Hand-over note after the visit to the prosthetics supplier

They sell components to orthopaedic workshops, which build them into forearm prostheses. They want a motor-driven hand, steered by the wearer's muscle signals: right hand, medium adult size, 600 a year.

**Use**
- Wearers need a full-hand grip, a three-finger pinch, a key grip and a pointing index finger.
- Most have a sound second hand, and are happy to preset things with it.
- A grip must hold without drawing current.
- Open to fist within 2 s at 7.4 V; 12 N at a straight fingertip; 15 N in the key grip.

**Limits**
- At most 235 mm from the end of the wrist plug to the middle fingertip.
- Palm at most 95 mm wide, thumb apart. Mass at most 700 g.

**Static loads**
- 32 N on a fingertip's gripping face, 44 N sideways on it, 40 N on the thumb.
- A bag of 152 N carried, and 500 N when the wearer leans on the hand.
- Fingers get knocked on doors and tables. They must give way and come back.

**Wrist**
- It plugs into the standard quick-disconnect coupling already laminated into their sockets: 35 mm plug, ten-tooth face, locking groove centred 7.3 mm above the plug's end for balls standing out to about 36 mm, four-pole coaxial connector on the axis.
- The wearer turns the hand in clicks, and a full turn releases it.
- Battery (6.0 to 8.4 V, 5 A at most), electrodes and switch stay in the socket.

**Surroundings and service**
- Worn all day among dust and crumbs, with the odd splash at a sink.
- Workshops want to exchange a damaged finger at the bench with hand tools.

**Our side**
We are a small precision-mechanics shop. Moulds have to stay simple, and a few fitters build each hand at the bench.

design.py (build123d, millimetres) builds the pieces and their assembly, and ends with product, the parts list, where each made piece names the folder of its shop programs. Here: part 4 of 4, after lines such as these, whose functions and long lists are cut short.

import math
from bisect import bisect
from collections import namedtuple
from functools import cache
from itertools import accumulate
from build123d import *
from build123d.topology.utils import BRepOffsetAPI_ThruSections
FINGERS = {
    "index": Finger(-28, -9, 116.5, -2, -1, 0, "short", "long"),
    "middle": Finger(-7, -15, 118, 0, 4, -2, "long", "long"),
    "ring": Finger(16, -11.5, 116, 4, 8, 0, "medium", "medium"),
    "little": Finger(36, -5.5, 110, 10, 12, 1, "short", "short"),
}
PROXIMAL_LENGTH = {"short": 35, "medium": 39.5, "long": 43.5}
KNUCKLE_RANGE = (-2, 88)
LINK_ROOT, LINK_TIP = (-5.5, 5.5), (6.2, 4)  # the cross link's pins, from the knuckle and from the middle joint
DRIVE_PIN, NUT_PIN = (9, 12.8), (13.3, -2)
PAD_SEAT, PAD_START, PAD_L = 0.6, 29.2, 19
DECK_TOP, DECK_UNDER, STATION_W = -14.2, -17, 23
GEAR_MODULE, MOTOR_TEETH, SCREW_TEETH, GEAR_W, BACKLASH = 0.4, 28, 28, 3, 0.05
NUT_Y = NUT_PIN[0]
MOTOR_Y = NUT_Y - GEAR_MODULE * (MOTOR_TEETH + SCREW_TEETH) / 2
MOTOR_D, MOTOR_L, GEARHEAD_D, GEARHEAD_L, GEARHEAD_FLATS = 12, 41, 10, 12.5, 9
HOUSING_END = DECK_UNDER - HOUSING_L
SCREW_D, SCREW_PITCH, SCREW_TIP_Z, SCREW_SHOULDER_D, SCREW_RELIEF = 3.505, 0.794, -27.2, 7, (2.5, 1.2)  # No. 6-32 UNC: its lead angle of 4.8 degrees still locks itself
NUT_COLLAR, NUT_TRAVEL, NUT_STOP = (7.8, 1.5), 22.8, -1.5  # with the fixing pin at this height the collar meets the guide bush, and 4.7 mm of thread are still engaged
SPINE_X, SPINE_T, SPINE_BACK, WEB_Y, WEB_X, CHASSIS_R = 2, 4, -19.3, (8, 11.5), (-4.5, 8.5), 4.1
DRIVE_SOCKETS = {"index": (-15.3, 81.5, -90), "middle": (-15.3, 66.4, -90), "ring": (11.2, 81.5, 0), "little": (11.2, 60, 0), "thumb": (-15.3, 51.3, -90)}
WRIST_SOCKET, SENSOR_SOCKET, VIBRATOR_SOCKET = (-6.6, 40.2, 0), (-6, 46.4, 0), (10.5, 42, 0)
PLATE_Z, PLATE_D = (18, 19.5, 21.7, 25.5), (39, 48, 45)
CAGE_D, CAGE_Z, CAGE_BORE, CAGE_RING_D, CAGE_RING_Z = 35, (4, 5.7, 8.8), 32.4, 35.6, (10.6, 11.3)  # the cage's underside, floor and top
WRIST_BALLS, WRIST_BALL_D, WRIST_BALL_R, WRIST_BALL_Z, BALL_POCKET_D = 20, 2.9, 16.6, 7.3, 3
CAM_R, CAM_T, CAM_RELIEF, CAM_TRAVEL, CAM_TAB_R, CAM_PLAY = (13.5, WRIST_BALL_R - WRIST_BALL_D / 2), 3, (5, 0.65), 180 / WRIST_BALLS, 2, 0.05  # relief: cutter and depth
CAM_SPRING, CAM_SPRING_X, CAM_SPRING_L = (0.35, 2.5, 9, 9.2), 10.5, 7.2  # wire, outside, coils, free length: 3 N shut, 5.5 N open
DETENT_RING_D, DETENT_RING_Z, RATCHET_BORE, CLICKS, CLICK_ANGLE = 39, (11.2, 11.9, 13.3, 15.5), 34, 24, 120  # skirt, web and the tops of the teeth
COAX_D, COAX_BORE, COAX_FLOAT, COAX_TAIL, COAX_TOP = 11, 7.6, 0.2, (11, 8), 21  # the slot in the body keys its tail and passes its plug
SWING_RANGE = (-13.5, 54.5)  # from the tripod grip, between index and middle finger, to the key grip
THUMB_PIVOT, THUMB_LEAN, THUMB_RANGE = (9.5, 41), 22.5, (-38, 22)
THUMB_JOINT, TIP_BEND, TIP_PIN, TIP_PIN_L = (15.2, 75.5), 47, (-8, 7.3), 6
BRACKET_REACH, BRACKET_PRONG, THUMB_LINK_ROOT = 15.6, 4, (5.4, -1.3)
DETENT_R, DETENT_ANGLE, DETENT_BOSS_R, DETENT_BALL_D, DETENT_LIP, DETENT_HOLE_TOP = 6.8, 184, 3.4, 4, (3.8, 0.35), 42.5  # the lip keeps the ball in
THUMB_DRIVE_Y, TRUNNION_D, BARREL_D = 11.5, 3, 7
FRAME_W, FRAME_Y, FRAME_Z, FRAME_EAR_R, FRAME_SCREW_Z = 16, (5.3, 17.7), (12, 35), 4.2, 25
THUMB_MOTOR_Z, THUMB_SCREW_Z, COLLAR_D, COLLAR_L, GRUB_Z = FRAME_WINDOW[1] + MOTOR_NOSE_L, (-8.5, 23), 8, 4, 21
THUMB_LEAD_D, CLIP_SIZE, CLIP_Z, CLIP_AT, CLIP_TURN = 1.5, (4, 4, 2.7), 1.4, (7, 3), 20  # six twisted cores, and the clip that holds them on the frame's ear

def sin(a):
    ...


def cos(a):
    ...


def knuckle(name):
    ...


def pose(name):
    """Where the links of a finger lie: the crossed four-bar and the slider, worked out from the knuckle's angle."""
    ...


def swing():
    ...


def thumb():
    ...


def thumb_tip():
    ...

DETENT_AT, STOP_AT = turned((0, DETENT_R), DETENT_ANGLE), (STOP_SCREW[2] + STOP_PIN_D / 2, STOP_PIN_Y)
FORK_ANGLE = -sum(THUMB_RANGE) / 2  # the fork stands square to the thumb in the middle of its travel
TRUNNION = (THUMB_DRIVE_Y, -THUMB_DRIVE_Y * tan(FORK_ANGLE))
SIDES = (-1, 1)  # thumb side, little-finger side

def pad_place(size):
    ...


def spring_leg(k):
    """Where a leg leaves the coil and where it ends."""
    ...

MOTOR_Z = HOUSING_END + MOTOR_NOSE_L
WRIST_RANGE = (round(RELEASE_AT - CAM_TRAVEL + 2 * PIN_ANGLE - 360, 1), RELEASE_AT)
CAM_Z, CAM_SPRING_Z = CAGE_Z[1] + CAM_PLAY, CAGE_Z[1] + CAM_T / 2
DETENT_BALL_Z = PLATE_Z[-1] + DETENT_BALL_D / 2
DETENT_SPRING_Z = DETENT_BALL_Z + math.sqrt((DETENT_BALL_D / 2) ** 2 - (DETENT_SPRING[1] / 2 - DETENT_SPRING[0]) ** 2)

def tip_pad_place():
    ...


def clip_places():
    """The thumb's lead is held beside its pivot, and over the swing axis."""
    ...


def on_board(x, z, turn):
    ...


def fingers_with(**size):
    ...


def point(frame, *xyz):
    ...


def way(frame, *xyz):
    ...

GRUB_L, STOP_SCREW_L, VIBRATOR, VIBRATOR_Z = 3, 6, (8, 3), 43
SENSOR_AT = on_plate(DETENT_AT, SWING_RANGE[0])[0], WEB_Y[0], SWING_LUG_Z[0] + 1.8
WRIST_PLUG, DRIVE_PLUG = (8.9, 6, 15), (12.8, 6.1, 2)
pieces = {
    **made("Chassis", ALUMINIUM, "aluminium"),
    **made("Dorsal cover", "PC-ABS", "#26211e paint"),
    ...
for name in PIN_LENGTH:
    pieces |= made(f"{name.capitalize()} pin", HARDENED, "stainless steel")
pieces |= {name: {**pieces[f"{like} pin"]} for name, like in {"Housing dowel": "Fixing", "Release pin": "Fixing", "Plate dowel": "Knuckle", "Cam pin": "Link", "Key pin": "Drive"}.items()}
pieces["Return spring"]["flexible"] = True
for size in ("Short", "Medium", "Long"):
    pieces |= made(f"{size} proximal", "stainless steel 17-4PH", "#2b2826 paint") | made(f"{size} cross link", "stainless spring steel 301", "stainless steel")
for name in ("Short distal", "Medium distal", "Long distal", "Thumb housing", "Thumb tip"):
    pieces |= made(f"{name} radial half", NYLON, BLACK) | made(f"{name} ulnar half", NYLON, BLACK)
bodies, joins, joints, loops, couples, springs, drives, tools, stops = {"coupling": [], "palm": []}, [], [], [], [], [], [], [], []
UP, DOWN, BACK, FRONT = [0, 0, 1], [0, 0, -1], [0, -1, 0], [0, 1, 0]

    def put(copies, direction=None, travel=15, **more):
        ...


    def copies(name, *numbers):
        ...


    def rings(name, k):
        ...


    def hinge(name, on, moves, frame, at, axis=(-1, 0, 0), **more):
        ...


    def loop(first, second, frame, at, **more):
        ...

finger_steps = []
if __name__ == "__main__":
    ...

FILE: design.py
    for k, (n, f) in enumerate(FINGERS.items(), 1):
        frame, p, length = knuckle(n), pose(n), PROXIMAL_LENGTH[f.proximal]
        own = lambda name: f"{name}-{k}"
        near, link = (f"{f.proximal.capitalize()} {name}-{fingers_with(proximal=f.proximal).index(n) + 1}" for name in ("proximal", "cross link"))
        halves = [f"{f.distal.capitalize()} distal {half} half-{fingers_with(distal=f.distal).index(n) + 1}" for half in ("radial", "ulnar")]
        pair, heads, screws = (2 * k - 1, 2 * k), copies("Axle screw", *range(4 * k - 3, 4 * k + 1)), [own("Root screw"), own("Middle screw"), own("Tip screw")]
        axles, bushes, linings = (copies(name, *pair) for name in ("Axle", "Knuckle bush", "Middle bush"))
        opened, nut_out = KNUCKLE_RANGE[0] - f.bent, round((frame.inverse() * p.nut).position.Z - NUT_STOP, 2)
        bodies["palm"] += [*bushes, *map(own, ("Drive housing", "Housing dowel", "Guide bush", "Gearmotor", "Thrust bearing outer ring", "Guide bearing outer ring", "Knuckle base", "Locking ball", "Locking screw", "Knuckle pin"))]
        bodies |= {
            f"{n} proximal": [near, own("Return spring"), own("Spring arbor"), *axles, *heads],
            f"{n} distal": [own("Distal lug"), own("Link pin"), own("Tip pad"), *linings, *halves, *screws],
            f"{n} link": [link],
            f"{n} clevis": [own("Clevis link"), own("Clevis fork"), own("Clevis pin"), own("Drive pin")],
            f"{n} nut": [own("Spindle nut"), own("Fixing pin")],
            f"{n} screw": [own("Lead screw"), own("Thrust bearing inner ring"), own("Guide bearing inner ring")],
            f"{n} rotor": [own("Gearmotor shaft"), own("Motor gear"), own("Shaft set screw")],
        }
        pressed = [("Knuckle pin", "Knuckle base"), ("Link pin", "Distal lug"), ("Fixing pin", "Spindle nut"), ("Drive pin", "Clevis fork"), ("Clevis pin", "Clevis fork"), ("Clevis pin", "Clevis link")]
        joins += [[own(a), own(b), "press"] for a, b in pressed] + [[own("Housing dowel"), "Chassis-1", "press"]] + [[own("Tip pad"), half, "glue"] for half in halves]
        joins += [[lining, own("Knuckle base"), "press"] for lining in bushes] + [[lining, own("Distal lug"), "press"] for lining in linings]
        joins += [[own(f"{name} bearing {ring} ring"), own(seat), "glue"] for name in ("Thrust", "Guide") for ring, seat in (("outer", "Drive housing"), ("inner", "Lead screw"))]
        joints += [
            hinge(n, "palm", f"{n} proximal", frame, (0, 0), range=[a - f.bent for a in KNUCKLE_RANGE], after={"thumb": THUMB_RANGE[0]}),
            hinge(f"{n} middle joint", f"{n} proximal", f"{n} distal", p.proximal, (0, length)),
            hinge(f"{n} link pin", "palm", f"{n} link", frame, LINK_ROOT),
            {"name": f"{n} nut slide", "type": "slide", "on": "palm", "moves": f"{n} nut", "at": point(frame, 0, NUT_Y, DECK_UNDER), "axis": way(frame, 0, 0, -1), "range": [nut_out, nut_out + NUT_TRAVEL]},
            hinge(f"{n} fixing pin", f"{n} nut", f"{n} clevis", p.nut, (0, 0)),
            hinge(f"{n} lead screw", "palm", f"{n} screw", frame, (NUT_Y, HOUSING_END + 2), (0, 0, 1)),
            hinge(f"{n} motor", "palm", f"{n} rotor", frame, (MOTOR_Y, MOTOR_Z), (0, 0, 1)),
        ]
        # The finger opens onto the horn. The collar stalls the motor there, at 0.4 A, which is the encoder's home.
        stops += [{"joint": n, "at": opened, "between": [near, own("Knuckle base")]}, {"joint": f"{n} nut slide", "at": nut_out, "between": [own("Spindle nut"), own("Guide bush")]}]
        loops += [loop(f"{n} link", f"{n} distal", p.distal, LINK_TIP), loop(f"{n} clevis", f"{n} proximal", p.proximal, DRIVE_PIN)]
        couples += [{"follows": f"{n} lead screw", "drive": f"{n} nut slide", "ratio": 360 / SCREW_PITCH, "between": [own("Lead screw"), own("Spindle nut")]},
                    {"follows": f"{n} motor", "drive": f"{n} lead screw", "ratio": -SCREW_TEETH / MOTOR_TEETH, "between": [own("Motor gear"), own("Lead screw")]}]
        springs += [{"copy": own("Return spring"), **{end: [f"{n} {body}", point(p.proximal * Pos(0, 0, length), *spring_leg(i)[1])] for i, (end, body) in enumerate((("from", "proximal"), ("to", "distal")))}}]
        # Rated, at 1.15 A: 4.1 mNm x 16 at 75 %, through the greased screw at 37 %, gives 146 N at the nut and 1.85 N m at the knuckle; the payload asks 1.7. Peak is at the 1.5 A limit.
        # That is 2.4 W of heat for the seconds of a grip (25 % duty): the screw locks itself, and holds the grip and the static 32 N without current.
        # At its running 0.25 A the motor makes 17500 rpm: 14.5 mm/s draws the nut through its 22 mm in 1.5 s.
        drives += [{"joint": n, "by": [own("Gearmotor"), own("Gearmotor shaft")], "rated": 1.85, "peak": 2.4, "speed": 59}]
        tools += [{"on": own("Tip pad"), "at": point(p.distal * pad_place(f.distal), 0, 2.6, PAD_L / 2), "payload_kg": 1.23}]  # 12 N at the straight finger's tip
        x, y, z = (lambda s=1, v=v: [s * c for c in way(frame, *v)] for v in ((1, 0, 0), (0, 1, 0), (0, 0, 1)))
        finger_steps = [
            {"group": f"{n} drive", "steps": [
                put(own("Drive housing")), put([own("Gearmotor"), own("Gearmotor shaft")], z(), 55), put(rings("Thrust bearing", k), z(-1), 8), put(own("Lead screw"), z(-1), 40),
                put(rings("Guide bearing", k), z(), 45), put(own("Motor gear"), z(-1), 10), put(own("Shaft set screw"), y(), 14)]},
            put(f"@{n} drive", path=[z(-0.5), y(-45) if f.fan > 0 else [0, -45, 0]]), put(own("Housing dowel"), z(), 18),
            {"group": f"{n} lug", "steps": [put(own("Distal lug")), *(put(lining, x(s), 6) for lining, s in zip(linings, SIDES))]},
            {"group": f"{n} spring", "steps": [put(own("Return spring")), put(own("Spring arbor"), x(), 8)]},
            {"group": f"{n} finger", "steps": [
                put(own("Knuckle base")), put(own("Locking ball"), z(-1), 5), *(put(lining, x(s), 6) for lining, s in zip(bushes, SIDES)),
                put(link, z(), 10), put(own("Knuckle pin"), x(-1), 10), put(f"@{n} lug", z(), 12), put(own("Link pin"), x(-1), 12), put(f"@{n} spring", y(-1), 16),
                put(near, y(-1), 28), put(axles, x(), 16), put(heads[0::2], x(-1), 8), put(heads[1::2], x(), 8),
                put(halves[1], x(), 10), put(halves[0], x(-1), 10), put(screws, x(-1), 15), put(own("Tip pad"), way(p.distal * pad_place(f.distal), 0, 1, 0), 6)]},
            put(f"@{n} finger", y(), 40), put(own("Locking screw"), y(), 22),
            {"group": f"{n} plunger", "steps": [put(own("Spindle nut")), put(own("Guide bush"), z(), 28)]}, put(f"@{n} plunger", path=[z(19), y(25)]),
            {"group": f"{n} clevis", "steps": [put(own("Clevis fork")), put(own("Clevis link"), y(), 6), put(own("Clevis pin"), x(-1), 6)]},
            put(f"@{n} clevis", y(), 16), put(own("Drive pin"), x(-1), 15), put(own("Fixing pin"), x(-1), 8)] + finger_steps

    t, tip = thumb(), thumb_tip()
    thumb_halves, tip_halves = ([f"Thumb {name} {half} half-1" for half in ("radial", "ulnar")] for name in ("housing", "tip"))
    bodies |= {
        "detent ring": ["Detent ring-1"],
        "lock cam": ["Lock cam-1", "Cam pin-1"],
        "thumb bracket": ["Thumb bracket-1", "Stop screw-1", "Detent plug-1", "Magnet-1", "Bracket pin-1", "Detent spring-1"],
        "detent ball": ["Detent ball-1"],
        "thumb": ["Thumb frame-1", "Thumb boot-1", "Thumb pivot-1", "Thumb gearmotor-1", "Thrust bearing outer ring-5", "Thrust bush-1", "Lead clip-1", "Axle-9",
                  *thumb_halves, *copies("Housing screw", 1, 2), *copies("Thumb axle screw", 1, 2)],
        "thumb screw": ["Thumb lead screw-1", "Drive collar-1", "Shaft set screw-5", "Thumb gearmotor shaft-1", "Thrust bearing inner ring-5"],
        "thumb nut": ["Trunnion nut-1"],
        "thumb link": ["Thumb link-1"],
        "thumb tip": [*tip_halves, "Thumb tip pin-1", "Root screw-5", "Thumb pad-1"],
    }
    connectors = [*copies("Drive connector", *range(1, 6)), "Wrist connector-1", "Sensor connector-1", "Vibrator connector-1"]
    keys, balls, plate_pins = copies("Key pin", 1, 2, 3), copies("Wrist ball", *range(1, WRIST_BALLS + 1)), ["Swing shaft-1", "Stop pin-1", "Plate dowel-1"]
    bodies["coupling"] += ["Ball cage-1", "Toothed ring-1", "Cage ring-1", "Cam spring-1", "Wave washer-1", *keys, *balls]
    bodies["palm"] += [*(f"{name}-1" for name in ("Chassis", "Dorsal cover", "Palm shell", "Gaiter", "Button", "Board", "Board screw", "Vibrator", "Hall sensor", "Wrist plate", "Detent track", "Release pin", "Wrist body", "Wrist hub", "Coaxial socket")),
                       *copies("Cover screw", 1, 2), *(c for name in ("Shell screw", "Plate screw", "Body screw") for c in copies(name, 1, 2, 3)), "Lead clip-2", *plate_pins, *connectors]
    joins += [[a, b, "press"] for a, b in [
        ("Thumb pivot-1", "Thumb frame-1"), ("Bracket pin-1", "Thumb bracket-1"), ("Detent plug-1", "Thumb bracket-1"), ("Cam pin-1", "Lock cam-1"),
        *((a, "Wrist plate-1") for a in (*plate_pins, "Release pin-1")), *((a, b) for a in keys for b in ("Ball cage-1", "Toothed ring-1", "Cage ring-1"))]]
    joins += [[a, b, "glue"] for a, b in [
        ("Magnet-1", "Detent plug-1"), ("Detent track-1", "Wrist plate-1"), ("Hall sensor-1", "Chassis-1"), ("Vibrator-1", "Chassis-1"), ("Button-1", "Dorsal cover-1"), ("Lead clip-1", "Thumb frame-1"),
        ("Lead clip-2", "Chassis-1"), ("Thumb boot-1", "Gaiter-1"), *(("Thumb pad-1", half) for half in tip_halves), ("Thrust bearing outer ring-5", "Thumb frame-1"),
        ("Thrust bush-1", "Thumb frame-1"), ("Thrust bearing inner ring-5", "Thumb lead screw-1"), ("Drive collar-1", "Thumb lead screw-1")]]
    joins += [["Thumb boot-1", half, "snap"] for half in thumb_halves]
    joins += [["Gaiter-1", half, "clamp"] for half in ("Palm shell-1", "Dorsal cover-1")]
    joins += [[connector, "Board-1", "solder"] for connector in connectors]
    joints += [
        hinge("wrist", "coupling", "palm", Location(), (0, CAGE_Z[1]), UP, range=list(WRIST_RANGE), holds_by=["Detent ring-1", "Wrist body-1"]),
        {"name": "ratchet", "type": "slide", "on": "coupling", "moves": "detent ring", "at": [0, 0, DETENT_RING_Z[2]], "axis": DOWN, "range": [0, 0.6]},
        hinge("lock", "coupling", "lock cam", Location(), (0, CAM_SPRING_Z), UP, range=[0, CAM_TRAVEL]),
        hinge("thumb swing", "palm", "thumb bracket", swing(), (0, 36), UP, range=list(SWING_RANGE), holds_by=["Detent ball-1", "Detent track-1"]),
        {"name": "detent", "type": "slide", "on": "thumb bracket", "moves": "detent ball", "at": point(swing(), *DETENT_AT, DETENT_BALL_Z), "axis": UP, "range": [-0.9, 0.1]},
        hinge("thumb", "thumb bracket", "thumb", t, (0, 0), (1, 0, 0), range=list(THUMB_RANGE)),
        hinge("thumb end joint", "thumb", "thumb tip", t, THUMB_JOINT, (1, 0, 0)),
        hinge("thumb link pin", "thumb bracket", "thumb link", t, THUMB_LINK_ROOT, (1, 0, 0)),
        {"name": "thumb nut slide", "type": "slide", "on": "thumb", "moves": "thumb nut", "at": point(t, 0, *TRUNNION), "axis": way(t, 0, 0, -1), "range": [-8.5, 5.5]},
        hinge("thumb lead screw", "thumb", "thumb screw", t, (THUMB_DRIVE_Y, FRAME_Z[0] + 2), (0, 0, 1)),
    ]
    fork = way(t, 0, cos(FORK_ANGLE), -sin(FORK_ANGLE))
    loops += [loop("thumb link", "thumb tip", tip, TIP_PIN), loop("thumb bracket", "thumb nut", t, TRUNNION, type="slot", along=fork)]
    couples += [{"follows": "thumb lead screw", "drive": "thumb nut slide", "ratio": 360 / SCREW_PITCH, "between": ["Thumb lead screw-1", "Trunnion nut-1"]}]
    springs += [{"copy": "Detent spring-1", "from": ["detent ball", point(swing(), *DETENT_AT, DETENT_SPRING_Z)], "to": ["thumb bracket", point(swing(), *DETENT_AT, DETENT_HOLE_TOP)]}]
    springs += [{"copy": "Cam spring-1", "from": ["lock cam", [CAM_SPRING_X, -CAM_SPRING_L / 2, CAM_SPRING_Z]], "to": ["coupling", [CAM_SPRING_X, CAM_SPRING_L / 2, CAM_SPRING_Z]]}]
    stops += [{"joint": "thumb swing", "at": at, "between": [copy, "Stop pin-1"]} for at, copy in zip(SWING_RANGE, ("Stop screw-1", "Thumb bracket-1"))]
    stops += [{"joint": "lock", "at": at, "between": ["Cam pin-1", "Cage ring-1"]} for at in (0, CAM_TRAVEL)] + [{"joint": "wrist", "at": at, "between": ["Release pin-1", "Cam pin-1"]} for at in WRIST_RANGE]
    # Rated, at 1.15 A: 4.1 mNm x 21 at 78 %, through the greased screw at 37 %, gives 200 N at 11.5 mm: 2.3 N m, or 20 N in the key grip after the fork's friction. Peak is at 1.5 A.
    # Opening, the collar slides on the thrust bush, and the drive gives half as much.
    drives += [{"joint": "thumb", "by": ["Thumb gearmotor-1", "Thumb gearmotor shaft-1"], "rated": 2.3, "peak": 3, "speed": 50}]
    tools += [{"on": "Thumb pad-1", "at": point(tip * tip_pad_place(), 0, 2.6, PAD_L / 2), "payload_kg": 1.53}]  # the key grip's 15 N

    x, y, z = (lambda s=1, v=v: [s * c for c in way(t, *v)] for v in ((1, 0, 0), (0, 1, 0), (0, 0, 1)))
    order = [
        put("Chassis-1"), put("Hall sensor-1", BACK, 35), put("Vibrator-1", [1, 0, 0], 15), put("Lead clip-2", FRONT, 12), *finger_steps,
        put("Palm shell-1", FRONT, 35), put(copies("Shell screw", 2, 3), FRONT, 16),
        {"group": "thumb drive", "steps": [
            put("Thumb frame-1"), put(rings("Thrust bearing", 5), z(-1), 22), put("Thrust bush-1", path=[z(2.2), y(14)]), put("Drive collar-1", path=[z(0.2), y(14)]), put("Thumb lead screw-1", z(-1), 30),
            put(["Thumb gearmotor-1", "Thumb gearmotor shaft-1"], z(), 22), put("Shaft set screw-5", y(), 10), put("Trunnion nut-1", z(-1), 16), put("Lead clip-1", x(), 5)]},
        {"group": "thumb", "steps": [
            put("Thumb bracket-1"), put("Stop screw-1", x(), 8), put("Detent ball-1", UP, 22), put("Detent spring-1", UP, 20), put("Detent plug-1", UP, 6), put("Magnet-1", UP, 5),
            put("Thumb link-1", z(), 15), put("Bracket pin-1", x(-1), 12), put("@thumb drive", fork, 30), put("Thumb pivot-1", x(-1), 18),
            put(tip_halves[1], x(), 12), put("Thumb tip pin-1", x(-1), 8), put(tip_halves[0], x(-1), 12), put("Root screw-5", x(), 18), put("Thumb pad-1", way(tip, 0, -1, 1), 12),
            put(thumb_halves[1], x(), 15), put(thumb_halves[0], x(-1), 15), put("Axle-9", x(-1), 17),
            *(put([f"Housing screw-{k}", f"Thumb axle screw-{k}"], x(s), 10) for k, s in zip((1, 2), SIDES))]},
        {"group": "plate", "steps": [put("Wrist plate-1"), put("Release pin-1", DOWN, 6), put([*plate_pins, "Detent track-1"], UP, 10), put("@thumb", UP, 28)]},
        put("@plate", path=[[0, 0, -7], [0, 60, 0]]), put(copies("Plate screw", 1, 2, 3), DOWN, 15),
        put("Wrist body-1", DOWN, 8), put(copies("Body screw", 1, 2, 3), DOWN, 22),
        {"group": "cam", "steps": [put("Lock cam-1"), put("Cam pin-1", UP, 5)]},
        {"group": "plug", "steps": [
            put("Toothed ring-1"), put("Ball cage-1", UP, 6), put(keys, UP, 9), put("@cam", UP, 10), put("Cam spring-1", UP, 5), put(balls, UP, 6),
            put("Cage ring-1", UP, 8), put("Wave washer-1", UP, 6), put("Detent ring-1", UP, 6)]},
        # The socket's lead goes up through body, plate and foot with its plug on.
        put("@plug", DOWN, 16), put("Coaxial socket-1", DOWN, 22), put("Wrist hub-1", DOWN, 14),
        # All leads are plugged in while the board stands 20 mm off the spine, on their loops.
        {"group": "board", "steps": [put("Board-1"), put(connectors, FRONT, 8)]}, put("@board", BACK, 25), put("Board screw-1", BACK, 15),
        put("Dorsal cover-1", BACK, 30), put("Shell screw-1", BACK, 16),
        # Gaiter and boot are bonded together and stretched on as one, and the lips are tucked into the seam before the cover is drawn down
        put("Gaiter-1", in_place="opened"), put("Thumb boot-1", in_place="opened"), put(copies("Cover screw", 1, 2), BACK, 16), put("Button-1", BACK, 8),
    ]

    # ============================================================ electrics
    # Supply: 7.4 V (6.0 to 8.4 V) from the pack in the forearm socket, through the coaxial socket and the wrist lead to J1; fuse F1, 4 A.
    # VM: 7.4 V to three DRV8833 dual bridges (0.36 ohm, thermal pad): 0.25 A a motor running, 1.15 A rated, and 1.5 A at the limit, which the sense resistors set.
    # The controller shares out 5 A at most, for the half second in which a grip tightens; it cuts a stalled motor after 0.5 s, and keeps each winding's mean loss under 0.8 W.
    # 3.3 V: 50 mA from the regulator U5, for controller, radio, encoders, Hall sensor and buzzer.
    # Index, middle: U2, leads to J2, J3. Ring, little: U3, J4, J5. Thumb: U4, J6. Each lead carries the motor's two poles and the encoder's supply and two channels, as a ribbon to a finger, and as twisted AWG 32 cores to the thumb.
    # Vibrator: the other bridge of U4, J8. Hall sensor: analogue input, J7. Electrodes: two analogue inputs, J1. Button: SW1.
    # There is no stop button: the power switch is on the socket, and the watchdog pulls the bridges' sleep input low.
    def cable(d, finish, *stops):
        return {"d": d, "finish": finish, "through": [list(stop) for stop in stops]}

    def plug(name):
        place = on_board(*DRIVE_SOCKETS[name])
        return "palm", point(place, 0, DRIVE_PLUG[1] / 2 + 1.5, DRIVE_PLUG[2] / 2), way(place, 0, -1, 0)

    def finger_lead(name, side, *stops):
        frame, z = knuckle(name), MOTOR_Z + MOTOR_L - 1.5
        return cable(0.9, "grey rubber", ("palm", point(frame, side * MOTOR_D / 2, MOTOR_Y, z), way(frame, side, 0, -0.4)), *(("palm", at, direction) for at, direction in stops), plug(name))

    def wrist_wire(d, colour, u, v):
        x, z = WRIST_SOCKET[0] + u, WRIST_SOCKET[1] + v
        return cable(d, f"{colour} rubber", ("palm", [u - 2, -v, COAX_TOP], UP), ("palm", [u - 3, -v, 30 + u], [-0.5, 0, 1]), ("palm", [u - 14, 1 - v, 38], [-0.2, 0, 1]),
                     ("palm", [x - 3, 3.5 + u / 2, z + 3], [1, 0, -0.3]), ("palm", [x, SPINE_BACK + WRIST_PLUG[2] + 1.5, z], BACK))

    def clipped(body, place):
        return [(body, point(place, 0, end * CLIP_SIZE[1] / 2, 0), way(place, 0, -1, 0)) for end in (1, -1)]

    on_frame, on_lug = (place * Pos(0, 0, CLIP_Z) for place in clip_places())
    cables = [
        finger_lead("index", 1, ([-18.6, -5, 90], DOWN), ([-18.6, -6, 73], [0, -1, 0]), ([-19.8, -12.4, 77], [-0.8, -0.6, 0.6]), ([-22.8, -15.6, 80.5], [0, -1, 0.3])),
        finger_lead("middle", -1, ([-15.8, -10, 92], [0, 0.4, -1]), ([-16, -3, 72], DOWN), ([-16.4, -8, 60], [0, -1, 0]), ([-19.5, -12.6, 62.5], [-0.8, -0.6, 0.6]), ([-22.8, -15.6, 65.5], [0, -1, 0.3])),
        finger_lead("ring", 1, ([23.4, -11, 90], DOWN), ([24, -14, 75], [-0.4, -1, 0]), ([21, -17, 83], [-0.2, 0, 1]), ([15.5, -17.8, 90.5], [-1, 0, 0])),
        finger_lead("little", -1, ([23.4, -6, 85], [-0.2, 0, -1]), ([20.8, -7.5, 70], DOWN), ([21.4, -12.5, 57], [0, -1, 0]), ([19.5, -17, 64], [-0.2, 0, 1]), ([15.5, -17.8, 69], [-1, 0, 0])),
        # Between its two clips the thumb's lead bows in a loop of 27 mm, whose ends are 18 to 21 mm apart as the thumb swings and bends.
        cable(THUMB_LEAD_D, "grey rubber", ("thumb", point(t, 5.6, 13.7, THUMB_MOTOR_Z + MOTOR_L - 4.5), way(t, 0.4, 0.3, -1)), ("thumb", point(t, 4.5, 17, 54), way(t, -0.2, 0.2, -1)),
              ("thumb", point(t, 0, 18.7, 33), z(-1)), ("thumb", point(t, 0, 18.7, 20), z(-1)), ("thumb", point(t, 8.5, 19, 8.5), way(t, 1, -1, -1)), *clipped("thumb", on_frame),
              *(("thumb bracket", point(swing(), *at), way(swing(), *to)) for at, to in (((11.5, 9.5, 44), (0.5, -0.6, 1)), ((11, 7.5, 50), (-0.6, -0.1, 1)), ((5, 6.5, 53), (-1, -0.3, -0.1)))),
              *clipped("palm", on_lug), ("palm", [-17.5, 3.5, 49.5], [0, -1, -1]), ("palm", [-19.5, -3, 41.5], [-0.8, -1, -0.9]), ("palm", [-25.5, -10.5, 40.5], [-0.6, -1, 0.5]),
              ("palm", [-26, -17, 48], [0.7, -0.5, 1]), plug("thumb")),
        *(wrist_wire(*wire) for wire in ((1.1, "red", -1.25, 1.25), (1.1, "black", -1.25, -1.25), (0.7, "white", 1.25, 1.25), (0.7, "yellow", 1.25, -1.25))),
        cable(0.8, "black rubber", ("palm", [SENSOR_AT[0] - 2, SENSOR_AT[1] - 0.8, SENSOR_AT[2]], [-1, -1, -0.5]), ("palm", [-23.5, -1, 38], [0, -1, -0.6]), ("palm", [-16, -8, 36], [0.6, 0, 1]),
              ("palm", [-11.5, -3.5, 46], [1, 0, 0.2]), ("palm", [SENSOR_SOCKET[0], SPINE_BACK + 5.8, SENSOR_SOCKET[1]], BACK)),
        cable(0.8, "blue rubber", ("palm", [SPINE_X + SPINE_T / 2 + 1.5, VIBRATOR[0] / 2, VIBRATOR_Z], [0.5, 1, 0]), ("palm", [12, 5, 40], [1, -0.4, 0]), ("palm", [13, -5, 38.5], BACK),
              ("palm", [VIBRATOR_SOCKET[0], SPINE_BACK + 5.8, VIBRATOR_SOCKET[1]], BACK)),
    ]

    def grip(index, middle, ring, little, thumb_angle, seconds):
        return {"move": {"index": index, "middle": middle, "ring": ring, "little": little, "thumb": thumb_angle}, "seconds": seconds}

    product = {
        "name": "Myoelectric prosthetic hand, medium, right",
        "yearly": 600,
        "pieces": pieces, "bodies": bodies, "joins": joins, "joints": joints, "loops": loops, "couples": couples, "springs": springs,
        "followers": [{"joint": "detent", "between": ["Detent ball-1", "Detent track-1"], "toward": -1}, {"joint": "ratchet", "between": ["Detent ring-1", "Wrist body-1"], "toward": -1},
                      {"joint": "lock", "between": ["Cam pin-1", "Release pin-1"], "toward": -1}],
        "stops": stops,
        "slings": [["Thumb boot-1", "thumb", "palm"]],  # its flange is bonded to the gaiter and its bead lies in the housing's groove; the folds pay out as the thumb moves
        "bends": [["Thumb boot-1", "Thumb bracket-1"], ["Gaiter-1", "Thumb bracket-1"], ["Gaiter-1", "Thumb frame-1"], ["Wave washer-1", "Detent ring-1"]],
        "tolerances": {"together": [["Cage ring", "Ball cage"], ["Toothed ring", "Ball cage"], ["Cage ring", "Toothed ring"]]},  # the three key holes
        "drives": drives, "tools": tools, "cables": cables, "order": order,
        "show": [
            {"move": {"thumb swing": SWING_RANGE[0] + 0.1, "thumb": -25}, "seconds": 0.5}, grip(62, 64, 66, 66, -25, 1.1), grip(15, 15, 66, 66, -25, 0.8),
            grip(38.5, 45.5, 66, 66, 2, 0.6), grip(0, 0, 15, 15, -10, 0.9),
            {"move": {"thumb swing": SWING_RANGE[1] - 0.1, "wrist": -45}, "seconds": 0.8}, grip(55, 58, 60, 60, 6, 1),
        ],
        "stands": False, "mounted": ["Ball cage-1", "Toothed ring-1"], "part_of": "forearm prosthesis",
        "spec": {"grams": 616, "volts": 7.4, "size": [None, None, PLATE_Z[2] + 188],
                 "loads": [{"on": "Tip pad-2", "newtons": 32, "way": BACK}, {"on": "Tip pad-2", "newtons": 44, "way": [1, 0, 0]}, {"on": "Thumb pad-1", "newtons": 40, "way": FRONT},
                           {"on": "Chassis-1", "newtons": 500, "way": DOWN},
                           {"on": "Chassis-1", "newtons": 152, "way": UP}]},
    }
